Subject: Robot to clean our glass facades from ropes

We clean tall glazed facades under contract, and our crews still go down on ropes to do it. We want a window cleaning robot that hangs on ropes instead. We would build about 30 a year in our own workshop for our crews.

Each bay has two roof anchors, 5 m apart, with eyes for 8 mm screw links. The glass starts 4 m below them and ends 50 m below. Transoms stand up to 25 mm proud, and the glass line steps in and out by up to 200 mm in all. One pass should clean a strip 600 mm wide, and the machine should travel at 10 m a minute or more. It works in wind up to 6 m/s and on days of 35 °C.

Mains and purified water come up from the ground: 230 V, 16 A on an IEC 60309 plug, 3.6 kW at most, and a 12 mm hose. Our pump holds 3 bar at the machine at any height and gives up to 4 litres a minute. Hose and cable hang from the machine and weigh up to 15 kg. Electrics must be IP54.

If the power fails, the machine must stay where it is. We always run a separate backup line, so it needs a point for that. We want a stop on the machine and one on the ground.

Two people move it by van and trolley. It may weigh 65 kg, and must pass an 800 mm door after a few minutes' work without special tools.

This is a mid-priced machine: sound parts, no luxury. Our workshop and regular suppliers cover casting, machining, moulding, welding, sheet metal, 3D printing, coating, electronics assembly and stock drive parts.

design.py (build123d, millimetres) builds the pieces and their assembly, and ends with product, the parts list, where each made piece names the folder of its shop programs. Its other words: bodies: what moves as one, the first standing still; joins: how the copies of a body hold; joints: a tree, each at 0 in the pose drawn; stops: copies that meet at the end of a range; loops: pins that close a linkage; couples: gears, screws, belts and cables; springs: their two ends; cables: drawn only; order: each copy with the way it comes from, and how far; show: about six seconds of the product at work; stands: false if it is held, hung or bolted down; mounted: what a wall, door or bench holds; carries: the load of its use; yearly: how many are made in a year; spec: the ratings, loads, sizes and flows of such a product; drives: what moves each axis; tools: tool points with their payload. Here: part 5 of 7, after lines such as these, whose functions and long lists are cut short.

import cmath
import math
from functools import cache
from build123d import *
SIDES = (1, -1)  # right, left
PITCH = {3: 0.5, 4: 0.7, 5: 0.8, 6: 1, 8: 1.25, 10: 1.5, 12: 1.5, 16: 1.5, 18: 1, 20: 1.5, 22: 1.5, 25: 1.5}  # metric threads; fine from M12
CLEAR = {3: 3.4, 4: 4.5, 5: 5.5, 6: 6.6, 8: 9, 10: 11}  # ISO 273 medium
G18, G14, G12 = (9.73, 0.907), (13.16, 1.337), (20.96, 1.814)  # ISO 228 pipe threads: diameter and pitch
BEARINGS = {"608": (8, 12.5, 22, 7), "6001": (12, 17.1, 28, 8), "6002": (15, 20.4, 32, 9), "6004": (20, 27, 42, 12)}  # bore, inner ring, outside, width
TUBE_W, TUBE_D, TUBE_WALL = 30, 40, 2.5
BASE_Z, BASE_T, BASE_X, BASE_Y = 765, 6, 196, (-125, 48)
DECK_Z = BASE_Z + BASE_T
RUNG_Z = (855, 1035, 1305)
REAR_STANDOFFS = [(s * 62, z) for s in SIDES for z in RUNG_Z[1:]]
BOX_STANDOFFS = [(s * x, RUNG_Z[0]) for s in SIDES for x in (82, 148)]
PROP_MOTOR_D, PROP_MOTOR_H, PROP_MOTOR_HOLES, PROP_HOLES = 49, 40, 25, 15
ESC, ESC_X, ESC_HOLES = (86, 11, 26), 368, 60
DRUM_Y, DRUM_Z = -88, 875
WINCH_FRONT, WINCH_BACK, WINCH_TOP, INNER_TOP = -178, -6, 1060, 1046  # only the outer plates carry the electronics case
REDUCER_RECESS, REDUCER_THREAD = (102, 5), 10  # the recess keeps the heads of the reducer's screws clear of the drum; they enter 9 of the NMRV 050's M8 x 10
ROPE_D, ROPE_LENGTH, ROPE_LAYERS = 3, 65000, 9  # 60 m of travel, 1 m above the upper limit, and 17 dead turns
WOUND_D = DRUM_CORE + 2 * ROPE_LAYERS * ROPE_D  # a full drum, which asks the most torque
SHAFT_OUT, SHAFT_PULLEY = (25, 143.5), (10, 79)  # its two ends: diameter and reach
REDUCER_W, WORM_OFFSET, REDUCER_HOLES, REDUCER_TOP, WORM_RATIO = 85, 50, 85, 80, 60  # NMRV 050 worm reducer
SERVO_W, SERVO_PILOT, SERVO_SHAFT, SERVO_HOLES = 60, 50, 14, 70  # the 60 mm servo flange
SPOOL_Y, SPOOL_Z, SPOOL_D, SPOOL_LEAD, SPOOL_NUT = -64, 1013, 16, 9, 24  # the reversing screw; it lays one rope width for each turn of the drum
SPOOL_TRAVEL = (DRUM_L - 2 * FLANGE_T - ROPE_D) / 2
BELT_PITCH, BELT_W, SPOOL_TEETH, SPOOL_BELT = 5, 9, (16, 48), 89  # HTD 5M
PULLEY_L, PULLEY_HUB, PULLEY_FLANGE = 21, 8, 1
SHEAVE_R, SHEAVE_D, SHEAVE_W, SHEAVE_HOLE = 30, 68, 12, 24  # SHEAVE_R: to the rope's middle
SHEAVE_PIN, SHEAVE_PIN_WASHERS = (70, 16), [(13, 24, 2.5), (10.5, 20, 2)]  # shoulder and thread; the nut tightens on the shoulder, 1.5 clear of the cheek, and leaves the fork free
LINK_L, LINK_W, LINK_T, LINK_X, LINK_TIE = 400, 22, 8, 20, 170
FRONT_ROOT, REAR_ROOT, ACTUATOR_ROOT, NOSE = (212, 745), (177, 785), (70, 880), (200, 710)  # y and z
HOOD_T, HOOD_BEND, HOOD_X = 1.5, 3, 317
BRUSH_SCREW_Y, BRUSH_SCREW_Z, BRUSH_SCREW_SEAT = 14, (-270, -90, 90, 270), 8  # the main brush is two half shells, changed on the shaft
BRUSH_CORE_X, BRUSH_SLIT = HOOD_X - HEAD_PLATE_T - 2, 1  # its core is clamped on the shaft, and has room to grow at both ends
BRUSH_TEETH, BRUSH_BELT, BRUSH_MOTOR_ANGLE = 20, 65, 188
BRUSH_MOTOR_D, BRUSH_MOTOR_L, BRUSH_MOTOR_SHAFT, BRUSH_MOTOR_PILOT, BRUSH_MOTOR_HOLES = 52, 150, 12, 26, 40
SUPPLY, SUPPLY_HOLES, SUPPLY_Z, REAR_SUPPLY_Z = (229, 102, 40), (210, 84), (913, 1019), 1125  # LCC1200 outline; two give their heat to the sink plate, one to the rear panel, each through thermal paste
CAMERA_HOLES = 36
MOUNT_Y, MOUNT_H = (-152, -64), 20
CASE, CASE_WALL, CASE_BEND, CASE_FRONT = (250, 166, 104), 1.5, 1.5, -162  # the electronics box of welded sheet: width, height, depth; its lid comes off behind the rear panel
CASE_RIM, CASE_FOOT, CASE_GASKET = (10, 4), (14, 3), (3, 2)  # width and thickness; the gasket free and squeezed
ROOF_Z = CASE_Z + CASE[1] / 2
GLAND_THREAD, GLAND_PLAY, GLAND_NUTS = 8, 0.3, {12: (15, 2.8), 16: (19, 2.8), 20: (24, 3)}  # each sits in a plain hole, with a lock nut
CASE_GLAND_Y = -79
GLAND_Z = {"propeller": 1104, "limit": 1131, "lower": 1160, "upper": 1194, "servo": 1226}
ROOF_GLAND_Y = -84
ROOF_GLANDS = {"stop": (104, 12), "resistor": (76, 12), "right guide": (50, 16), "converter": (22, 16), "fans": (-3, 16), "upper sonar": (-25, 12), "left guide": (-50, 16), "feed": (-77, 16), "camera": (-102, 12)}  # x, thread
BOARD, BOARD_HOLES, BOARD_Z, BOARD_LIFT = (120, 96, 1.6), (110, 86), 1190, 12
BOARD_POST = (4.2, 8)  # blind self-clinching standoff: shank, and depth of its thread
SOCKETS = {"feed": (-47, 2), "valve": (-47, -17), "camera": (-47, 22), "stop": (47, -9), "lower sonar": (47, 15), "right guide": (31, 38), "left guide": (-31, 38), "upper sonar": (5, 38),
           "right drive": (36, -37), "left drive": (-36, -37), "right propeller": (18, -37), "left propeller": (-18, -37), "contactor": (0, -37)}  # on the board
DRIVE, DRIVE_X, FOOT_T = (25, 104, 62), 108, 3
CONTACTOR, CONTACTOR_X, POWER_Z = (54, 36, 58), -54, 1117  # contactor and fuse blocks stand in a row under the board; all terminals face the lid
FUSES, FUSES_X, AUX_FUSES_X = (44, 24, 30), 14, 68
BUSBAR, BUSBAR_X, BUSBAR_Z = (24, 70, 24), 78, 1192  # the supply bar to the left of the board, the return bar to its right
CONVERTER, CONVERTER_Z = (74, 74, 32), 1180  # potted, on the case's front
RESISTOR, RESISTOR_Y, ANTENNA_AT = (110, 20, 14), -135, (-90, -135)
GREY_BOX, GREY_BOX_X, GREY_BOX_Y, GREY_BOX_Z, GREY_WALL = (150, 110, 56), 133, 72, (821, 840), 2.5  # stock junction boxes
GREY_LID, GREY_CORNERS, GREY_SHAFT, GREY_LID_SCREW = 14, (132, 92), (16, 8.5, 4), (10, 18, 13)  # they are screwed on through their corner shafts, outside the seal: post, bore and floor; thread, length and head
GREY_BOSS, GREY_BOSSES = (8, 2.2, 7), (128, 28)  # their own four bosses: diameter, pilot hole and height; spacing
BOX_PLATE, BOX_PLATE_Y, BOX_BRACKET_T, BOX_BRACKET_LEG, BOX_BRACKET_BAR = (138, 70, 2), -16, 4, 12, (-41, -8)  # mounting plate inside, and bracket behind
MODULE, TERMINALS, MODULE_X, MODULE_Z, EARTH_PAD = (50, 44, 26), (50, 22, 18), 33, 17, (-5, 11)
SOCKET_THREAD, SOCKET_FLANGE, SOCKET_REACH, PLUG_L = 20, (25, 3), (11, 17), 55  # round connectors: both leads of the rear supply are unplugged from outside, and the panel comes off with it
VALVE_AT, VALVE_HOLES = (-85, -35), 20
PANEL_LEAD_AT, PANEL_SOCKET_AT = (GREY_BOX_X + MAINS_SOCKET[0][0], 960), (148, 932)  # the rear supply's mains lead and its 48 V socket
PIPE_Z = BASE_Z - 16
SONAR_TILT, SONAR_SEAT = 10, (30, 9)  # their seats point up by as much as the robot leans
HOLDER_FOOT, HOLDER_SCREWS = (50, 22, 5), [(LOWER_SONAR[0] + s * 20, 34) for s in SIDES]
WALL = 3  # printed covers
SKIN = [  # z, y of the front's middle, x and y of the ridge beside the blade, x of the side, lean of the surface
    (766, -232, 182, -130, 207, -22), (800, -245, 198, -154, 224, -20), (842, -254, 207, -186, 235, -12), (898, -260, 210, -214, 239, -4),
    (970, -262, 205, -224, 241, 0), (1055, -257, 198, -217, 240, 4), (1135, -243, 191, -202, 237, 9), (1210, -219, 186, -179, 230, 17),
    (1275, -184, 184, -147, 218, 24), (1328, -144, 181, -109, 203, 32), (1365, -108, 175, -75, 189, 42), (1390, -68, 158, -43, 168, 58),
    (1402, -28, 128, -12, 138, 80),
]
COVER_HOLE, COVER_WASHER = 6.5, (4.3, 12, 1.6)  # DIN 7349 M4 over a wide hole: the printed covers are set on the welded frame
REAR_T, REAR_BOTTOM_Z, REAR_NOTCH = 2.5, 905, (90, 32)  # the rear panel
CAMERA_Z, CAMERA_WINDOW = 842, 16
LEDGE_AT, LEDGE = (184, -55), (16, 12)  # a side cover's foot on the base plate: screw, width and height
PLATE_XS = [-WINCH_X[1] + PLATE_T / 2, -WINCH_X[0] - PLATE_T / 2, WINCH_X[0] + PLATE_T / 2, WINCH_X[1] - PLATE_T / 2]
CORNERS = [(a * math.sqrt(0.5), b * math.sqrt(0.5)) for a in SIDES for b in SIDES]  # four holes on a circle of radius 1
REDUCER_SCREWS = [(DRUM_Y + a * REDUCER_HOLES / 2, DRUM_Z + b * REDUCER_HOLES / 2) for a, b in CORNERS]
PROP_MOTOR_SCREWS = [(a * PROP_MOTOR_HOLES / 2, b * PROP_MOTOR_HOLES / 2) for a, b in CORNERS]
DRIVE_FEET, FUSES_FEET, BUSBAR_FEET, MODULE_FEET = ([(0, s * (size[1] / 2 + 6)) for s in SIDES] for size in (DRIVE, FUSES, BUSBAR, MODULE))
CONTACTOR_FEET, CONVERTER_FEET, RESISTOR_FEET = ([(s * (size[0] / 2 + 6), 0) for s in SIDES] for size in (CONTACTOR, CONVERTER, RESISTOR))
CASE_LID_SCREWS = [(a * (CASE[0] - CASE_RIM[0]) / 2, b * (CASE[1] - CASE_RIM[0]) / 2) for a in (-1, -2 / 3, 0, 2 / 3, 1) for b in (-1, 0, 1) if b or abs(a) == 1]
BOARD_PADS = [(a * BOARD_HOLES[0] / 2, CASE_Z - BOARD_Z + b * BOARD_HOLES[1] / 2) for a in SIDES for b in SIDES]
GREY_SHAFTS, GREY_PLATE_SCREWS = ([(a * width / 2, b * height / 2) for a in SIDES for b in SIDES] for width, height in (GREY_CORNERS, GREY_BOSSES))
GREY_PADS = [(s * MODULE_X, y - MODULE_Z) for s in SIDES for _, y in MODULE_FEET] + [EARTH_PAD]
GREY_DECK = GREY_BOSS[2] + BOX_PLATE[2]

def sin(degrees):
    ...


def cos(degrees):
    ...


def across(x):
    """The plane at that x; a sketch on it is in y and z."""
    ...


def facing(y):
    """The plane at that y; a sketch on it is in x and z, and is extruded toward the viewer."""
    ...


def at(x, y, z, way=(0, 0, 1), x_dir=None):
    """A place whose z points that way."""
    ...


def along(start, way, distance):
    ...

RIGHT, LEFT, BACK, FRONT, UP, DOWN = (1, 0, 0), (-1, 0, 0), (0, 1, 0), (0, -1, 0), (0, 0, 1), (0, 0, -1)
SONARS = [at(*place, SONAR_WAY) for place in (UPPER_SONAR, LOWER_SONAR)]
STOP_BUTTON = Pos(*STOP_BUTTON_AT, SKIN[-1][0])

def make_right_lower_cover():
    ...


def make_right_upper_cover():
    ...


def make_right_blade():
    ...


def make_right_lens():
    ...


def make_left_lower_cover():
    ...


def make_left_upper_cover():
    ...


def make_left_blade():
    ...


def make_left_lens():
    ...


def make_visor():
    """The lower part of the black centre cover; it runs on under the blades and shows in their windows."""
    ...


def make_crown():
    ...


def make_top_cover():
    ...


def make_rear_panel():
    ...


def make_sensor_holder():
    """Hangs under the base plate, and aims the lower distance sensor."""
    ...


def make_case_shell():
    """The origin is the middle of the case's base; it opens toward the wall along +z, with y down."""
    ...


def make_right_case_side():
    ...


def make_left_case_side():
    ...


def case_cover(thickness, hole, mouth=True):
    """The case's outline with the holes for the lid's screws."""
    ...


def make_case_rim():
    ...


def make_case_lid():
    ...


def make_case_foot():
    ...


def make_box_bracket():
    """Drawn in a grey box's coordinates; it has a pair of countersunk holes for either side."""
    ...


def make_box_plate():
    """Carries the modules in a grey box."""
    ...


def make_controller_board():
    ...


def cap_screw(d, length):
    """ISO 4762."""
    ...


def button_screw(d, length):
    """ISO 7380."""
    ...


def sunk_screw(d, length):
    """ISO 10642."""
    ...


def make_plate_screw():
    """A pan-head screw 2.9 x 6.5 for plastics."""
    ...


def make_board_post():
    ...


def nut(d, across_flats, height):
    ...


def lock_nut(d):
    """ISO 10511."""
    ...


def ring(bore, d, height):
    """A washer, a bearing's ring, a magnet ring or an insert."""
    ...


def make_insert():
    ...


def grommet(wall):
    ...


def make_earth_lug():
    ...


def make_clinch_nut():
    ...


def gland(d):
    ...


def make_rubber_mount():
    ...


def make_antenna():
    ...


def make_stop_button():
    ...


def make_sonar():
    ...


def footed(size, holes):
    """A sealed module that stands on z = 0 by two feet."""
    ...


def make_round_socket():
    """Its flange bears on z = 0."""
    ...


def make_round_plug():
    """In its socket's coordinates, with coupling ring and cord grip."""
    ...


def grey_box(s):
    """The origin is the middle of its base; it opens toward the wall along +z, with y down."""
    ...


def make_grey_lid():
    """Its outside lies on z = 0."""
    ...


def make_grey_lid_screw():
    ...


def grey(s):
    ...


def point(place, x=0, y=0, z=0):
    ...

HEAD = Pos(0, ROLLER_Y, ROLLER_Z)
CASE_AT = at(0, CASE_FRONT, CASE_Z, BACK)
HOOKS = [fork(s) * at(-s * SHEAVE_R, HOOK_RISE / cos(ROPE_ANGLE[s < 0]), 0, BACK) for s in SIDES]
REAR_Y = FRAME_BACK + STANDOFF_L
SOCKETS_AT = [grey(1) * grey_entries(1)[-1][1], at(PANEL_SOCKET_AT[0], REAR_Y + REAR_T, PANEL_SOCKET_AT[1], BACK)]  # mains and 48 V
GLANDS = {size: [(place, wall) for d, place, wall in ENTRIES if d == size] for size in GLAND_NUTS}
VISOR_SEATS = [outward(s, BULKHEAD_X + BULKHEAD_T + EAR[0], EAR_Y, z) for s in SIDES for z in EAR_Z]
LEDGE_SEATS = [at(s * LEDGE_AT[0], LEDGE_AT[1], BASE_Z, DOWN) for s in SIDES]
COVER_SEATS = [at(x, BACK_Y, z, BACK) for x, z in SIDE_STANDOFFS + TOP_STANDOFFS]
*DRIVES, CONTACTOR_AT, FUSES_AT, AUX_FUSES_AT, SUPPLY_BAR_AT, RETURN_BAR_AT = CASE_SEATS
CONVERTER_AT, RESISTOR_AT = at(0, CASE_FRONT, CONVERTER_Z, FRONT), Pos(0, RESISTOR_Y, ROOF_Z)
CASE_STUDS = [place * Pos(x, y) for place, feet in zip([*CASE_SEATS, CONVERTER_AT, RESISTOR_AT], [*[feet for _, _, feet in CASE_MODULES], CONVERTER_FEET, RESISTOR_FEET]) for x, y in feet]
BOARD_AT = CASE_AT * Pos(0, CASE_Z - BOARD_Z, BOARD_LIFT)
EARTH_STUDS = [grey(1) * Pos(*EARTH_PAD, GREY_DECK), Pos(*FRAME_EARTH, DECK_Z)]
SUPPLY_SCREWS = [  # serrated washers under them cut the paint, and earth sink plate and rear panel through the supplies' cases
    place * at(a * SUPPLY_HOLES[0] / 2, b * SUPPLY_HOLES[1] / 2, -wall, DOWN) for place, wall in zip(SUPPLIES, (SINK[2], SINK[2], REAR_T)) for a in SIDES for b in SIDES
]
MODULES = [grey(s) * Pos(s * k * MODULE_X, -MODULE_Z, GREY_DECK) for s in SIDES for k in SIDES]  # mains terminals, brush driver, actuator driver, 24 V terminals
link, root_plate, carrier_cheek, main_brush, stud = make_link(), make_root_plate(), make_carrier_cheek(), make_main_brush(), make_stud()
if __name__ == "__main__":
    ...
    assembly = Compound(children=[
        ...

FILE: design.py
        *[at(s * CAMERA_HOLES / 2, WINCH_FRONT, CAMERA_Z, BACK) * button_screw(3, 8) for s in SIDES],  # Camera screw
        *[Pos(s * PLATE_XS[-1], y, WINCH_TOP) * make_rubber_mount() for s in SIDES for y in MOUNT_Y],  # Rubber mount
        CASE_AT * make_case_shell(),  # Case shell-1
        CASE_AT * Location(across(CASE[0] / 2 - CASE_WALL)) * make_right_case_side(),  # Right case side-1
        CASE_AT * Location(across(-CASE[0] / 2)) * make_left_case_side(),  # Left case side-1
        CASE_AT * Pos(0, 0, CASE[2] - CASE_RIM[1]) * make_case_rim(),  # Case rim-1
        *[Pos(0, y, WINCH_TOP + MOUNT_H) * make_case_foot() for y in MOUNT_Y],  # Case foot
        *[Pos(s * PLATE_XS[-1], y, WINCH_TOP + MOUNT_H + CASE_FOOT[1]) * cap_screw(6, 10) for s in SIDES for y in MOUNT_Y],  # Mount screw
        *[CASE_AT * Pos(x, y) * make_board_post() for x, y in BOARD_PADS],  # Board post
        BOARD_AT * make_controller_board(),  # Controller board-1
        *[CASE_AT * Pos(x, y, BOARD_LIFT + BOARD[2]) * button_screw(3, 8) for x, y in BOARD_PADS],  # Board screw
        *[place * footed(DRIVE, DRIVE_FEET) for place in DRIVES],  # Servo drive
        CONTACTOR_AT * footed(CONTACTOR, CONTACTOR_FEET),  # Contactor-1
        FUSES_AT * footed(FUSES, FUSES_FEET),  # Fuse block-1
        AUX_FUSES_AT * footed(FUSES, FUSES_FEET),  # Auxiliary fuse holder-1
        SUPPLY_BAR_AT * footed(BUSBAR, BUSBAR_FEET),  # Supply bar-1
        RETURN_BAR_AT * footed(BUSBAR, BUSBAR_FEET),  # Return bar-1
        CONVERTER_AT * footed(CONVERTER, CONVERTER_FEET),  # Converter-1
        RESISTOR_AT * footed(RESISTOR, RESISTOR_FEET),  # Brake resistor-1
        *[place * Pos(0, 0, -CASE_WALL) * stud for place in CASE_STUDS],  # Case stud
        *[place * Pos(0, 0, FOOT_T) * lock_nut(4) for place in CASE_STUDS],  # Case nut
        Pos(*ANTENNA_AT, ROOF_Z) * make_antenna(),  # Antenna-1
        at(*ANTENNA_AT, ROOF_Z - CASE_WALL, DOWN) * nut(6, 10, 3.2),  # Antenna nut-1
        CASE_AT * Pos(0, 0, CASE[2]) * case_cover(CASE_GASKET[0], CLEAR[4]),  # Case gasket-1
        CASE_AT * Pos(0, 0, CASE[2] + CASE_GASKET[1]) * make_case_lid(),  # Case lid-1
        *[CASE_AT * Pos(x, y, CASE[2] + CASE_GASKET[1] + CASE_WALL) * button_screw(4, 8) for x, y in CASE_LID_SCREWS],  # Case lid screw
        *[place * gland(12) for place, _ in GLANDS[12]],  # Small gland
        *[place * gland(16) for place, _ in GLANDS[16]],  # Large gland
        *[place * gland(20) for place, _ in GLANDS[20]],  # Supply gland
        *[place * at(0, 0, -wall, DOWN) * nut(12, *GLAND_NUTS[12]) for place, wall in GLANDS[12]],  # Small gland nut
        *[place * at(0, 0, -wall, DOWN) * nut(16, *GLAND_NUTS[16]) for place, wall in GLANDS[16]],  # Large gland nut
        *[place * at(0, 0, -wall, DOWN) * nut(20, *GLAND_NUTS[20]) for place, wall in GLANDS[20]],  # Supply gland nut
        *[grey(s) * Pos(0, 0, -BOX_BRACKET_T) * make_box_bracket() for s in SIDES],  # Box bracket
        *[at(x, GREY_BOX_Y - 0.2, z, BACK) * sunk_screw(4, 12) for x, z in BOX_STANDOFFS],  # Box bracket screw
        grey(1) * grey_box(1),  # Mains box-1
        grey(-1) * grey_box(-1),  # Driver box-1
        *[grey(s) * Pos(x, y, GREY_SHAFT[2]) * cap_screw(4, 8) for s in SIDES for x, y in GREY_SHAFTS],  # Box screw
        *[grey(s) * Pos(0, 0, GREY_BOSS[2]) * make_box_plate() for s in SIDES],  # Box plate
        *[grey(s) * at(x, y, GREY_BOSS[2], DOWN) * make_clinch_nut() for s in SIDES for x, y in GREY_PADS[:5 if s > 0 else 4]],  # Plate nut
        *[grey(s) * Pos(x, y, GREY_DECK) * make_plate_screw() for s in SIDES for x, y in GREY_PLATE_SCREWS],  # Plate screw
        *[place * Pos(x, y, FOOT_T) * button_screw(4, 8) for place in MODULES for x, y in MODULE_FEET],  # Module screw
        SOCKETS_AT[0] * make_round_socket(),  # Mains socket-1
        SOCKETS_AT[0] * make_round_plug(),  # Supply plug-1
        SOCKETS_AT[1] * make_round_socket(),  # Panel socket-1
        SOCKETS_AT[1] * make_round_plug(),  # Bus plug-1
        *[place * at(0, 0, -wall, DOWN) * nut(SOCKET_THREAD, *GLAND_NUTS[SOCKET_THREAD]) for place, wall in zip(SOCKETS_AT, (GREY_WALL, REAR_T))],  # Socket nut
        *[place * ring(4.3, 8, 0.5) for place in EARTH_STUDS + SUPPLY_SCREWS],  # Earth washer
        *[place * Pos(0, 0, 0.5) * make_earth_lug() for place in EARTH_STUDS],  # Earth lug
        *[place * Pos(0, 0, 1.3) * cap_screw(4, 6) for place in EARTH_STUDS],  # Earth screw
        *[place * footed(TERMINALS, MODULE_FEET) for place in MODULES[::3]],  # Terminal block
        *[place * footed(MODULE, MODULE_FEET) for place in MODULES[1:3]],  # Motor driver
        *[grey(s) * at(0, 0, GREY_BOX[2] + GREY_LID, DOWN) * make_grey_lid() for s in SIDES],  # Box lid
        *[grey(s) * Pos(x, y, GREY_BOX[2] + GREY_LID - 4) * make_grey_lid_screw() for s in SIDES for x, y in GREY_SHAFTS],  # Box lid screw

        Location() * make_visor(),  # Visor-1
        Location() * make_crown(),  # Crown-1
        Location() * make_right_blade(),  # Right blade-1
        Location() * make_left_blade(),  # Left blade-1
        *[place * ring(*COVER_WASHER) for place in VISOR_SEATS + LEDGE_SEATS + COVER_SEATS],  # Cover washer
        *[place * Pos(0, 0, COVER_WASHER[2]) * button_screw(4, 12) for place in VISOR_SEATS],  # Visor screw
        Location() * make_right_lower_cover(),  # Right lower cover-1
        Location() * make_right_upper_cover(),  # Right upper cover-1
        Location() * make_right_lens(),  # Right lens-1
        Location() * make_left_lower_cover(),  # Left lower cover-1
        Location() * make_left_upper_cover(),  # Left upper cover-1
        Location() * make_left_lens(),  # Left lens-1
        *[at(s * LEDGE_AT[0], LEDGE_AT[1], DECK_Z, DOWN) * make_insert() for s in SIDES],  # Insert
        *[place * Pos(0, 0, COVER_WASHER[2]) * button_screw(4, 12) for place in LEDGE_SEATS],  # Ledge screw
        Location() * make_top_cover(),  # Top cover-1
        *[place * Pos(0, 0, COVER_WASHER[2]) * button_screw(4, 12) for place in COVER_SEATS],  # Cover screw
        Location(facing(REAR_Y + REAR_T)) * make_rear_panel(),  # Rear panel-1
        *[at(x, REAR_Y + REAR_T, z, BACK) * button_screw(4, 10) for x, z in REAR_STANDOFFS],  # Panel screw
        at(PANEL_LEAD_AT[0], REAR_Y + REAR_T, PANEL_LEAD_AT[1], FRONT) * grommet(REAR_T),  # Panel grommet-1
        STOP_BUTTON * make_stop_button(),  # Stop button-1
        STOP_BUTTON * at(0, 0, -WALL * sin(SKIN[-1][-1]), DOWN) * nut(22, 27, 6),  # Stop button nut-1
        Location() * make_sensor_holder(),  # Sensor holder-1
        *[at(x, y, BASE_Z - HOLDER_FOOT[2], DOWN) * button_screw(4, 12) for x, y in HOLDER_SCREWS],  # Holder screw
        *[place * make_sonar() for place in SONARS],  # Distance sensor
        *[place * at(0, 0, -SONAR_SEAT[1], DOWN) * nut(18, 24, 4) for place in SONARS],  # Distance sensor nut
    ])


# ---- The product

def made(name, material, finish, **more):
    return {name: {"folder": name.lower().replace(" ", "_"), "material": material, "finish": finish, **more}}


def unit(name, material, finish, grams, threads=(), **more):
    return {"bought": name, "material": material, "finish": finish, "grams": grams, **({"threads": list(threads)} if threads else {}), **more}


def tapped(d, mouth, way, depth, pitch=None):
    return {"male": False, "d": d, "pitch": pitch or PITCH[d], "from": list(mouth), "to": list(along(mouth, way, -depth))}


def threaded(d, start, end, pitch=None):
    return {"male": True, "d": d, "pitch": pitch or PITCH[d], "from": [0, 0, start], "to": [0, 0, end]}


def fastener(name):
    return {"bought": name, "material": STAINLESS, "finish": "blackened stainless steel" if name.startswith(("ISO4762", "ISO7380")) else "stainless steel"}


def copies(name, first, last=None):
    """Copies 1 to first, or first to last."""
    return [f"{name}-{k}" for k in (range(first, last + 1) if last else range(1, first + 1))]


def of_side(k, name, each=1):
    """The copies on the right (k = 0) or on the left (k = 1)."""
    return copies(name, k * each + 1, (k + 1) * each)


def put(what, way, travel=40):
    return {"put": [what] if isinstance(what, str) else what, "from": list(way), "travel": travel}


def first(what):
    return {"put": [what] if isinstance(what, str) else what}


def group(name, way, travel, *steps):
    return [{"group": name, "steps": list(steps)}, put("@" + name, way, travel)]


def both_faces(front, back):
    return [put(front, FRONT, 10), put(back, BACK, 10)]


def hinge(name, on, moves, place, axis, **more):
    return {"name": name, "type": "hinge", "on": on, "moves": moves, "at": list(place), "axis": list(axis), **more}


def placed(steps):
    """The copies that these steps put in."""
    return [copy for step in steps for copy in (placed(step["steps"]) if "group" in step else step["put"]) if not copy.startswith("@")]


def cable(d, finish, *route, bend=None):
    """Straight runs between corners, bent to three diameters. A name in the route is the body that carries the corners after it."""
    body, corners = "frame", []
    for item in route:
        if isinstance(item, str):
            body = item
        else:
            corners.append((body, Vector(item)))
    legs = [b - a for (_, a), (_, b) in zip(corners, corners[1:])]
    through = [(*corners[0], legs[0])]
    room = [leg.length / (2 if 0 < k < len(legs) - 1 else 1) for k, leg in enumerate(legs)]
    for k, ((body, corner), before, after) in enumerate(zip(corners[1:], legs, legs[1:])):
        reach = min((bend or 3 * d) * math.tan(math.radians(before.get_angle(after)) / 2), *room[k:k + 2])
        through += [(body, corner - before.normalized() * reach, before), (body, corner + after.normalized() * reach, after)]
    through.append((*corners[-1], legs[-1]))
    kept = [now for now, following in zip(through, through[1:]) if (following[1] - now[1]).length > 1] + through[-1:]
    return {"d": d, "finish": finish, "through": [[body, list(place), list(way.normalized())] for body, place, way in kept]}


def on_head(x, y, z):
    return point(HEAD, x, y, z)


def board_socket(name):
    return BOARD_AT * Pos(*SOCKETS[name], BOARD[2])


def to_socket(name, y):
    """From that y straight in to a socket of the controller board."""
    x, socket_y, z = point(board_socket(name))
    return (x, y, z), (x, socket_y, z)


def terminals(place, size, spots):
    """On a module's face."""
    return [place * Pos(x, y, size[2]) for x, y in spots]


def in_side(s, name):
    """Where a lead's cores leave a gland inside the electronics case."""
    return at(s * (CASE[0] / 2 - GLAND_THREAD), CASE_GLAND_Y, GLAND_Z[name], (-s, 0, 0))


def in_roof(name):
    return at(ROOF_GLANDS[name][0], ROOF_GLAND_Y, ROOF_Z - GLAND_THREAD, DOWN)


def on_drive(s, y, z):
    return at(s * (DRIVE_X - DRIVE[0] / 2), y, z, (-s, 0, 0))


def wire(d, finish, start, end, lane):
    """Between two terminals in the electronics case; from one that faces the lid it rises to the lane's y."""
    corners = [(place.position.X, lane, place.position.Z) if place.z_axis.direction.Y > 0.5 else point(place, z=3 * d) for place in (start, end)]
    return cable(d, finish, point(start), *corners, point(end))


def through_roof(name, above, below):
    """Down through a gland in the electronics case's roof, between these heights."""
    return [(ROOF_GLANDS[name][0], ROOF_GLAND_Y, z) for z in (above, below)]


def actuator_length(angle):
    return math.dist(ACTUATOR_ROOT, (REAR_ROOT[0] + LINK_L * sin(angle), REAR_ROOT[1] + LINK_L * cos(angle)))


ALU, SHEET, STAINLESS, HARD_STAINLESS = "aluminium 6061-T6", "aluminium 5052-H32", "stainless steel 304", "stainless steel 420"
YELLOW, BLACK, FRAME_BLACK, ANODISED, GREY = "#f2c511 paint", "#15161a paint", "black paint", "black anodised", "#8d8f8c plastic"
SERVO = "servo motor 60 mm, 48 V 600 W, 15 A, 1.91 N m, 3000 rpm, with spring brake and absolute encoder"
REDUCER = "worm gearbox reducer NMRV 050, 60:1, 58 N m at 2800 rpm, hollow output 25, with a 60 mm servo flange"
REVERSING = f"self-reversing lead screw {SPOOL_D} x {SPOOL_LEAD} with follower nut, stroke {2 * SPOOL_TRAVEL:g}"
OUTRUNNER = "brushless outrunner motor 4120, 220 KV, 48 V 700 W, sealed bearings, coated windings"
ACTUATOR = "inline electric linear actuator 24 V 30 W, 500 N, 20 mm/s, stroke 100, self-locking, with end switches and position sensor"
GEAR_MOTOR = "planetary gear motor 52 mm, 24 V 120 W, 400 rpm, 2.5 N m, IP66"
CONNECTOR = "IEC 60309 inlet and coupler with cord grip and gland, 230 V 16 A, IP67"
LIMITER = "geared cam rotary limit switch 1:100, two adjustable cams, 2 NC, 24 V, hollow shaft 8, IP66"
GROUND_UNIT = "portable residual current circuit breaker 230 V 16 A 30 mA, with undervoltage release and emergency stop button, IP65"
TRACK_ROLLER = "grooved track roller LFR50/5-4 2RS, stainless"
COOLING_FAN = "axial fan 60 x 60 x 25, 24 V 4 W, 65 m3/h, 300 Pa, IP68"
JUNCTION_BOX = "junction box 150 x 110 x 70, IP66, plain sides, with gasketed lid"
MAINS_POLES, BUS_POLES = "round connector M20, 2 poles and earth, 250 V 16 A, IP68", "round connector M20, 2 poles, 60 V 30 A, IP68"  # neither plug fits the other's socket

PIECES = {}
for material, finish, names in (
    (ALU, FRAME_BLACK, ("Post", "Lower rung", "Winch rung", "Load beam")),
    (ALU, FRAME_BLACK, ("Base plate", "Arm socket", "Deep arm socket", "Bolt sleeve", "Rung sleeve", "Eye sleeve", "Standoff", "Box standoff", "Root plate")),
    (ALU, ANODISED, ("Inlet bracket", "Box bracket", "Winch plate A", "Winch plate B", "Winch plate C", "Winch plate D", "Drum", "Carriage", "Roller frame", "Leaf clamp", "Rear guide cheek", "Front guide cheek", "Guide spacer", "Fork leg", "Fork bar",
                     "Arm tube", "Long arm tube", "Arm clamp", "Inner cage", "Cage post",
                     "Link", "Link tie", "Nose tie", "Eye spacer", "Carrier cheek", "Carrier block", "Cross bar", "Right head plate", "Left head plate", "Motor plate", "Short roller spacer", "Long roller spacer")),
    ("aluminium 7075-T6", ANODISED, ("Outer cage",)),
    (ALU, "aluminium", ("Drum sleeve", "Sheave", "Sheave spacer", "Gauge spacer", "Sink post")),
    (ALU, "grey anodised", ("Yoke",)),
    (STAINLESS, "stainless steel", ("Drum shaft", "Tie rod", "Roller shaft", "Spray bar", "Centring spring")),
    (HARD_STAINLESS, "stainless steel", ("Root pin", "Head pin", "Swivel sleeve")),
    (SHEET, FRAME_BLACK, ("Bulkhead", "Winch guard", "Case shell", "Right case side", "Left case side", "Case rim", "Case foot", "Case lid")), (SHEET, "#77786f paint", ("Hood",)), (SHEET, YELLOW, ("Rear panel",)),
    (SHEET, "aluminium", ("Sink plate", "Box plate")), ("aluminium 3003-H14", "aluminium", ("Folded fins",)),
    ("acetal (POM)", "white plastic", ("Lay roller", "Pressure shoe")),
    ("PA12", "black plastic", ("Belt guard", "Sensor holder", "Air duct")),
    ("PA12", BLACK, ("Visor", "Crown", "Right lens", "Left lens")),
    ("PA12", YELLOW, ("Right blade", "Left blade", "Right lower cover", "Left lower cover", "Right upper cover", "Left upper cover", "Top cover")),
    ("FR4", "green plastic", ("Controller board",)),
):
    for name in names:
        PIECES |= made(name, material, finish)
PIECES |= made("Pressure leaf", "stainless spring steel 301", "stainless steel", flexible=True)
for size, names in {
    "ISO4762 M3x12": ["Propeller screw"], "ISO4762 M4x6": ["Earth screw"], "ISO4762 M4x8": ["Box screw"], "ISO4762 M4x12": ["Valve screw"], "ISO4762 M4x16": ["Roller frame screw"],
    "ISO4762 M4x20": ["Carrier screw"], "ISO4762 M4x65": ["Rope keeper"], "ISO4762 M5x16": ["Servo screw", "Fork stop", "Brush screw"],
    "ISO4762 M6x10": ["Mount screw"], "ISO4762 M6x16": ["Winch foot screw", "Nose screw"], "ISO4762 M6x35": ["Yoke screw", "Bar screw"], "ISO4762 M6x40": ["Arm screw"], "ISO4762 M6x55": ["Winch back screw"],
    "ISO4762 M8x10": ["Seat screw"], "ISO4762 M8x40": ["Swivel bolt"], "ISO4762 M8x120": ["Guide bolt"], "ISO7380 M3x8": ["Camera screw", "Board screw"], "ISO7380 M3x10": ["Speed controller screw"],
    "ISO7380 M4x8": ["Shoe screw", "Hood screw", "Guard screw", "Winch guard screw", "Supply screw", "Module screw", "Case lid screw"], "ISO7380 M4x10": ["Panel screw", "Flag screw", "Sink screw"],
    "ISO7380 M4x12": ["Cage screw", "Brush motor screw", "Visor screw", "Ledge screw", "Cover screw", "Limit switch screw", "Leaf screw", "Fork screw", "Holder screw"],
    "ISO7380 M4x30": ["Clamp screw", "Fan screw"], "ISO7380 M5x10": ["Bulkhead screw"], "ISO7380 M5x12": ["Anchor screw"], "ISO7380 M5x16": ["Motor plate screw"], "ISO7380 M5x20": ["Tie screw"],
    "ISO7380 M6x12": ["Bracket screw"], "ISO7380 M6x20": ["Link screw", "Roller screw"], "ISO7380 M8x16": ["Reducer screw"], "ISO7380 M8x20": ["Shaft screw"], "ISO7380 M8x25": ["Swivel stop"],
    "ISO4026 M4x6": ["Pulley set screw"], "ISO4026 M4x10": ["Nut set screw"], "ISO4026 M6x20": ["Spray set screw"], "ISO2338 5x24": ["Fork pin"], "ISO2338 5x36": ["Lay pin"],
    "ISO7040 M8": ["Bridle eye nut", "Guide nut"], "ISO7040 M10": ["Safety eye nut", "Sheave pin nut"], "ISO7089 M10": ["Sheave nut washer"], "ISO7089 M12": ["Sheave pin washer"], "DIN6799 6": ["Clip"], "CLINCH M4": ["Clinch nut", "Plate nut"],
    "STUD M4x12": ["Case stud", "Duct stud"], "ISO10511 M4": ["Case nut", "Duct nut"], "ISO4035 M6": ["Antenna nut"], "ISO10642 M4x12": ["Box bracket screw"], "TAPPING 2.9x6.5": ["Plate screw"],
}.items():
    PIECES |= {name: fastener(size) for name in names}
for size, name in (("6004", "Drum"), ("608", "Spool"), ("6001", "Sheave"), ("6002", "Roller")):  # stainless, with two rubber seals (2RS)
    PIECES |= {f"{name} bearing {race}": {"bought": f"BEARING {size}", "material": "stainless steel 440C", "finish": "stainless steel"} for race in ("inner", "outer")}
PIECES |= {
    "Propeller motor screw": fastener("ISO4762 M3x8") | {"finish": "stainless steel"},
    **{name: {"bought": "INSERT M4x8", "finish": "brass"} for name in ("Insert", "Fan insert")},
    "Board post": unit("blind self-clinching standoff M3 x 12", STAINLESS, "stainless steel", 0.9, [tapped(3, (0, 0, BOARD_LIFT), UP, BOARD_POST[1])]),
    "Grommet": unit("rubber grommet for a 16 mm hole in 6 mm plate, bore 10.5", "rubber EPDM", "black rubber", 1),
    "Panel grommet": unit("rubber grommet for a 16 mm hole in 2.5 mm plate, bore 10.5", "rubber EPDM", "black rubber", 1),
    "Lead tie": unit("cable tie 4.8 x 200, weatherproof", "PA6", "black plastic", 1, flexible=True),
    "Tube plug": unit("ribbed end plug for round tube 25 x 2", "LDPE", "black plastic", 2),
    "Cover washer": unit("heavy washer DIN 7349 M4, 12 x 1.6", STAINLESS, "blackened stainless steel", 1.2),
    "Hose clip band": unit("P-clip 8 mm, band 15 wide, rubber-lined steel, M6", "zinc steel", "zinc steel", 8.6),
    "Hose clip liner": unit("P-clip 8 mm, band 15 wide, rubber-lined steel, M6", "rubber", "black rubber", 1.3, flexible=True),
    "Earth lug": unit("ring terminal M4 for 1.5 mm2", "copper", "tin", 1),
    "Earth washer": unit("serrated lock washer DIN 6798 A M4", STAINLESS, "stainless steel", 0.2),
    "Small gland": unit("cable gland M12 x 1.5, cable 3 to 6.5, IP68", "PA6", "black plastic", 4, [threaded(12, 0, -GLAND_THREAD)]),
    "Large gland": unit("cable gland M16 x 1.5, cable 4.5 to 10, IP68", "PA6", GREY, 7, [threaded(16, 0, -GLAND_THREAD)]),  # where two or three leads share one, its seal has a hole for each
    "Supply gland": unit("cable gland M20 x 1.5, cable 7 to 13, IP68", "PA6", GREY, 11, [threaded(20, 0, -GLAND_THREAD)]),
    **{name: unit(f"thin panel nut M{d} x 1.5, hexagon {GLAND_NUTS[d][0]}", "brass", "nickel", grams, [tapped(d, (0, 0, GLAND_NUTS[d][1]), UP, GLAND_NUTS[d][1])])
       for name, d, grams in (("Small gland nut", 12, 2), ("Large gland nut", 16, 2.7), ("Supply gland nut", 20, 4.7), ("Socket nut", SOCKET_THREAD, 4.7))},
    **{name: unit(sold_as, "PA6", "black plastic", 14, [threaded(SOCKET_THREAD, 0, -SOCKET_REACH[0]), threaded(SOCKET_THREAD, SOCKET_FLANGE[1] + 1, SOCKET_REACH[1])])
       for name, sold_as in (("Mains socket", f"panel socket, {MAINS_POLES}"), ("Panel socket", f"panel socket, {BUS_POLES}"))},
    **{name: unit(sold_as, "PA6", "black plastic", 26, [tapped(SOCKET_THREAD, (0, 0, SOCKET_FLANGE[1] + 3), DOWN, SOCKET_REACH[1] - SOCKET_FLANGE[1] - 3)])
       for name, sold_as in (("Supply plug", f"cable plug with cord grip, {MAINS_POLES}"), ("Bus plug", f"cable plug with cord grip, {BUS_POLES}"))},
    "Bridle eye": unit("eye bolt M8 x 16, stainless A2, black", STAINLESS, "blackened stainless steel", 48, [threaded(8, 0, -16)]),
    "Safety eye": unit("eye bolt M10 x 120, stainless A2, working load 230 kg", STAINLESS, "stainless steel", 155, [threaded(10, 0, -120)]),  # for lifting, and for a taut backup line
    "Fork roller inner": unit(TRACK_ROLLER, "stainless steel 440C", "stainless steel", 3),
    "Fork roller outer": unit(TRACK_ROLLER, "stainless steel 440C", "stainless steel", 6),
    "Fork bush": unit("flanged polymer bush 12 x 14 x 6, flange 20", "PA6-GF30", "dark grey plastic", 0.6),
    "Fork washer": unit("shim washer DIN 988 12 x 18 x 1.5", STAINLESS, "stainless steel", 1.6),
    "Sheave pin": unit("shoulder screw ISO 7379 12 x 70, M10", STAINLESS, "stainless steel", 88, [threaded(10, -SHEAVE_PIN[0], -sum(SHEAVE_PIN))]),
    "Load pin circlip": unit("shaft circlip DIN 471 12 x 1, groove 11.5 x 1.1", "stainless spring steel 301", "stainless steel", 0.5, flexible=True),
    "Anchor washer": unit("large washer DIN 9021 M5", STAINLESS, "stainless steel", 1.5),
    "Limit switch": unit(LIMITER, "PA6", "yellow plastic", 185),
    "Limit switch shaft": unit(LIMITER, STAINLESS, "stainless steel", 17),
    "Rope hook": unit("screw link 8 mm with thimble, 25 kN", STAINLESS, "stainless steel", 95),
    "Wound rope": unit(f"UHMWPE rope {ROPE_D} mm, 11 kN, {ROPE_LENGTH // 1000} m", "rope", "#d9d9d4 plastic", 335),
    "Drum key": unit("parallel key DIN 6885 A 6 x 6 x 32", STAINLESS, "steel", 9),
    "Roller key": unit("parallel key DIN 6885 A 5 x 5 x 16", STAINLESS, "steel", 3),
    "Brush key": unit("parallel key DIN 6885 A 5 x 5 x 40", STAINLESS, "steel", 8),
    "Reducer key": unit("parallel key DIN 6885 A 8 x 7 x 50", STAINLESS, "steel", 21),
    "Shaft washer": unit("shaft end washer 8.4 x 32 x 4", STAINLESS, "stainless steel", 24),
    "Swivel washer": unit("heavy washer DIN 6340 M8", STAINLESS, "stainless steel", 11),
    "Roller washer": unit("shaft end washer 6.4 x 22 x 4", STAINLESS, "stainless steel", 11),
    "Link bush": unit("flanged composite bush 8 x 10 x 7.5, flange 15, bronze-backed, PTFE-lined", "phosphor bronze", "bronze", 2.4),
    "Swivel bush": unit("flanged composite bush 15 x 17 x 9, flange 23, bronze-backed, PTFE-lined", "phosphor bronze", "bronze", 5.3),
    "Reducer case": unit(REDUCER, "aluminium A380", "black paint", 2100, [tapped(5, (a * SERVO_HOLES / 2, b * SERVO_HOLES / 2 - WORM_OFFSET, REDUCER_TOP), UP, 12) for a, b in CORNERS]
                         + [tapped(8, (s * REDUCER_W / 2, y - DRUM_Y, z - DRUM_Z), (s, 0, 0), REDUCER_THREAD) for s in SIDES for y, z in REDUCER_SCREWS]),
    "Reducer wheel": unit(REDUCER, "phosphor bronze", "bronze", 1030),
    "Reducer worm": unit(REDUCER, "steel", "steel", 370),
    "Servo stator": unit(SERVO, "aluminium", ANODISED, 1130),
    "Servo rotor": unit(SERVO, "steel", "steel", 540),
    "Servo brake": unit(SERVO, "steel", "dark grey paint", 400),
    "Servo encoder": unit(SERVO, "aluminium", "black plastic", 110),
    "Reversing screw": unit(REVERSING, STAINLESS, "stainless steel", 170),
    "Reversing nut": unit(REVERSING, "phosphor bronze", "bronze", 40),
    "Drum pulley": unit("timing pulley HTD 5M, 16 teeth, 9 mm belt, bore 10", "aluminium", "aluminium", 18, [tapped(4, (SHAFT_PULLEY[0] / 2 + 6, 0, PULLEY_HUB / 2), RIGHT, 6)]),
    "Spool pulley": unit("timing pulley HTD 5M, 48 teeth, 9 mm belt, bore 8", "aluminium", "aluminium", 150, [tapped(4, (BEARINGS["608"][0] / 2 + 6, 0, PULLEY_HUB / 2), RIGHT, 6)]),
    "Motor pulley": unit("timing pulley HTD 5M, 20 teeth, 9 mm belt, bore 12", "aluminium", "aluminium", 28, [tapped(4, (BRUSH_MOTOR_SHAFT / 2 + 6, 0, PULLEY_HUB / 2), RIGHT, 6)]),
    "Roller pulley": unit("timing pulley HTD 5M, 20 teeth, 9 mm belt, bore 15 with keyway", "aluminium", "aluminium", 26),
    "Spool belt": unit(f"timing belt HTD 5M, 9 wide, {SPOOL_BELT * BELT_PITCH} long", "rubber", "black rubber", 14, flexible=True),
    "Brush belt": unit(f"timing belt HTD 5M, 9 wide, {BRUSH_BELT * BELT_PITCH} long", "rubber", "black rubber", 10, flexible=True),
    "Load pin": unit("load pin 12 mm, 1 kN, with locking flag, circlip groove and amplifier", STAINLESS, "stainless steel", 98),

    "Length ring": unit("magnetic encoder ring 51 x 41, 600 pulses", "ferrite", "dark grey plastic", 5),
    "Angle ring": unit("magnetic encoder ring 32 x 22, absolute", "ferrite", "dark grey plastic", 3),
    "Length sensor": unit("Hall sensor M5 x 26, quadrature, 5 V", STAINLESS, "stainless steel", 6, [threaded(5, 0, -26)]),
    "Angle sensor": unit("Hall sensor M5 x 8, absolute, 5 V", STAINLESS, "stainless steel", 4, [threaded(5, 0, -8)]),
    "Propeller motor stator": unit(OUTRUNNER, "copper on silicon steel", "dark grey paint", 165, [tapped(3, (x, y, 0), DOWN, 7) for x, y in PROP_MOTOR_SCREWS]),
    "Propeller motor bell": unit(OUTRUNNER, "aluminium and steel", ANODISED, 115, [tapped(3, (s * PROP_HOLES / 2, 0, PROP_MOTOR_H), UP, 5.8) for s in SIDES]),
    "Right propeller": unit("propeller 12 x 6 inch, right-hand", "PA6-GF30", "dark grey plastic", 26),
    "Left propeller": unit("propeller 12 x 6 inch, left-hand", "PA6-GF30", "dark grey plastic", 26),
    "Speed controller": unit("brushless speed controller 48 V 40 A, CAN, potted, with a keyed IP67 plug", "aluminium", ANODISED, 60, [tapped(3, (s * ESC_HOLES / 2, 0, 0), DOWN, 7) for s in SIDES]),
    "Actuator tube": unit(ACTUATOR, "aluminium", ANODISED, 720),
    "Actuator rod": unit(ACTUATOR, STAINLESS, "stainless steel", 180),
    "Eye bush": unit(ACTUATOR, "sintered bronze", "bronze", 4),
    "Brush motor": unit(GEAR_MOTOR, "steel", "black paint", 1150, [tapped(4, (a * BRUSH_MOTOR_HOLES / 2, b * BRUSH_MOTOR_HOLES / 2, 0), UP, 10) for a, b in CORNERS]),
    "Brush motor shaft": unit(GEAR_MOTOR, "steel", "steel", 50),
    "Main brush": unit("half shell of a split roller brush 126 x 600, nylon bristles 0.2 on a PP core with brass inserts, bore 17 with keyway", "PA6", "#d2bf8e plastic", 555,
                       [tapped(5, (BRUSH_SLIT / 2, -BRUSH_SCREW_Y, z), LEFT, 10) for z in BRUSH_SCREW_Z]),
    "Nozzle": unit("flat fan water nozzle R1/8, 110 degrees, 0.45 l/min at 3 bar", STAINLESS, "stainless steel", 10, [threaded(G18[0], 0, -4.5, G18[1])]),
    "Blanking plug": unit("screw plug G1/4", STAINLESS, "stainless steel", 18, [threaded(G14[0], 0, -8, G14[1])]),
    "Hose elbow": unit("push-in elbow G1/4 for 8 mm tube", "acetal", "black plastic", 15, [threaded(G14[0], 0, -8, G14[1])]),
    "Water valve": unit("solenoid water valve G1/4, 24 V 6 W, normally closed", STAINLESS, "black plastic", 260, [tapped(G14[0], (s * 20, 0, PIPE_Z - BASE_Z), (s, 0, 0), 10, G14[1]) for s in SIDES] + [tapped(4, (s * VALVE_HOLES / 2, 0, 0), UP, 8) for s in SIDES]),
    "Strainer": unit("inline strainer G1/2 to G1/4, 100 mesh", "acetal", "black plastic", 40, [threaded(G14[0], 0, -8, G14[1]), tapped(G12[0], (0, 0, 52), UP, 12, G12[1])]),
    "Hose coupling": unit("push-in fitting G1/2 for 12 mm hose", "acetal", GREY, 20, [threaded(G12[0], 0, -10, G12[1])]),
    "Mains inlet": unit(CONNECTOR, "PA6", GREY, 130, [threaded(25, 0, 14)]),
    "Inlet ring": unit(CONNECTOR, "PA6", "#27408f plastic", 15),
    "Mains coupler": unit(CONNECTOR, "PA6", GREY, 160),
    "Inlet nut": unit("lock nut M25 x 1.5", "PA6", "black plastic", 4, [tapped(25, (0, 0, 6), UP, 6)]),
    "Mains plug": unit("IEC 60309 plug, 230 V 16 A", "PA6", GREY, 130),
    "Power supply": unit("conduction-cooled power supply LCC1200, 230 V to 48 V 25 A, 1200 W, IP65, with fuse, current sharing and fixed leads", "aluminium", "aluminium", 1800,
                         [tapped(4, (a * SUPPLY_HOLES[0] / 2, b * SUPPLY_HOLES[1] / 2, 0), DOWN, 8) for a in SIDES for b in SIDES]),
    "Camera": unit("camera 5 V 1 W, IP67", "aluminium", ANODISED, 60, [tapped(3, (s * CAMERA_HOLES / 2, 0, 0), DOWN, 7) for s in SIDES]),
    "Antenna": unit("stub antenna 2.4 GHz, bulkhead M6, with U.FL lead", "PA6", "black plastic", 8, [threaded(6, 0, -8)]),
    "Rubber mount": unit("rubber buffer mount 20 x 20 M6, stud and tapped hole", "rubber on steel", "black rubber", 17, [threaded(6, 0, -8), tapped(6, (0, 0, MOUNT_H), UP, 8)]),
    "Fan frame": unit(COOLING_FAN, "PBT-GF30", "black plastic", 65),
    "Fan rotor": unit(COOLING_FAN, "PBT-GF30", "dark grey plastic", 30),
    "Case gasket": unit("self-adhesive gasket strip 10 x 3, closed-cell EPDM foam, 0.8 m", "foam", "black rubber", 4),
    "Servo drive": unit("servo drive 48 V, 15 A, 30 A peak, CAN, with brake output, brake chopper, limit and torque-off inputs", "aluminium", "dark grey paint", 260),
    "Contactor": unit("sealed DC contactor 48 V 100 A, coil 24 V 6 W, with precharge resistor", "PA6", "black plastic", 200),
    "Fuse block": unit("fuse block 58 V 80 A, one M5 feed stud, for 4 mini blade fuses", "PA6", "black plastic", 45),
    "Auxiliary fuse holder": unit("fuse holder 58 V, four separate circuits of 20 A, for mini blade fuses", "PA6", "black plastic", 35),
    "Supply bar": unit("insulated busbar 100 A, four M5 studs, with cover", "PA6", "red plastic", 65),
    "Return bar": unit("insulated busbar 100 A, twelve M4 screw terminals, with cover", "PA6", "black plastic", 75),
    "Terminal block": unit("terminal block 6 poles, 4 mm2, 400 V 32 A", "PA6", "white plastic", 30),
    "Brake resistor": unit("brake resistor 10 ohm 100 W, aluminium housed", "aluminium", "gold anodised", 80),
    **{name: unit(JUNCTION_BOX, "PC V0", GREY, 160, [tapped(GREY_LID_SCREW[0], (x, y, GREY_BOX[2]), UP, GREY_LID_SCREW[0] + 2) for x, y in GREY_SHAFTS]) for name in ("Mains box", "Driver box")},  # drilled to the plan
    "Box lid": unit("gasketed lid of the junction box 150 x 110", "PC V0", GREY, 75),
    "Box lid screw": unit("captive lid screw of the junction box, M10 x 18", "PA6", GREY, 2, [threaded(GREY_LID_SCREW[0], -GREY_LID + 4, -GREY_LID_SCREW[1])]),
    "Breaker": unit(GROUND_UNIT, "PC", GREY, 560),
    "Ground stop": unit(GROUND_UNIT, "PA6", "red plastic", 40),
    "Motor driver": unit("DC motor driver 24 V 10 A, CAN, with current limit and enable input", "aluminium", "blue anodised", 90),
    "Converter": unit("potted DC converter 48 V to 24 V 20 A, IP68, with a fixed lead", "aluminium", "aluminium", 300),
    "Stop button": unit("emergency stop button 22 mm, 40 mm head, 2 NC, 24 V", "PA6", "red plastic", 56, [threaded(22, -0.5, -13)]),
    "Stop button nut": unit("fixing nut M22 x 1.5", "PA6", "black plastic", 4, [tapped(22, (0, 0, 6), UP, 6)]),
    "Distance sensor": unit("ultrasonic sensor M18, 24 V 1 W, 1 m, narrow beam, IP67", "PBT", "black plastic", 30, [threaded(18, 0, -40)]),
    "Distance sensor nut": unit("lock nut M18 x 1", "PA6", "black plastic", 2, [tapped(18, (0, 0, 4), UP, 4)]),
}

BODIES = {"site": [*copies("Rope hook", 2), "Mains plug-1", "Breaker-1", "Ground stop-1", "Hose coupling-2"]}
JOINTS = [{"name": "climb", "type": "cord", "on": "site", "moves": "frame", "at": list(point(HOOKS[1])), "axis": list(DOWN)}]
# Screws without a lock nut go in with medium threadlocker, and pipe threads with sealant; neither is listed as a join
JOINS, COUPLES, STOPS, MOTORS, CABLES = [], [], [], [], []
WINCHES, GUIDES, COVERS, PROPELLERS = [], [], [], []  # steps of the order of assembly
ROPE, LEAD, PLUS, SIGNAL, EARTH = "#d9d9d4 plastic", "black rubber", "red rubber", "grey rubber", "green rubber"
SUPPLY_STUDS, CONTACTOR_STUDS = terminals(SUPPLY_BAR_AT, BUSBAR, [(0, y) for y in (-27, -9, 9, 27)]), terminals(CONTACTOR_AT, CONTACTOR, [(-12, 0), (12, 0)])
RETURNS = terminals(RETURN_BAR_AT, BUSBAR, [(x, y) for x in (-6, 6) for y in range(-30, 31, 12)])
FUSES_FEED, *FUSED = terminals(FUSES_AT, FUSES, [(-14, 4), *[(x, -7) for x in (-6, 2, 10, 18)]])
AUX_IN, AUX_OUT = (terminals(AUX_FUSES_AT, FUSES, [(x, y) for x in (-15, -5, 5, 15)]) for y in (7, -7))  # converter's input, board, grey boxes, fans
OVER_ROOF, UNDER_ROOF = ROOF_Z + 55, ROOF_Z - GLAND_THREAD
ON_RUNG = RUNG_Z[0] + TUBE_W / 2 + 3  # the lower distance sensor's lead crosses to the right here
BRUSH_END = HOOD_X - BRUSH_MOTOR_L
DRUM_TRAVEL = math.pi * (WOUND_D - ROPE_D) / 360  # rope for a degree of the full drum
SHOW_WINCH = 180
SHOW_SHEAVE = math.degrees(SHOW_WINCH * DRUM_TRAVEL / SHEAVE_R)
SHEAVES = [f"{side} {name}" for side in ("right", "left") for name in ("sheave", "measuring sheave")]
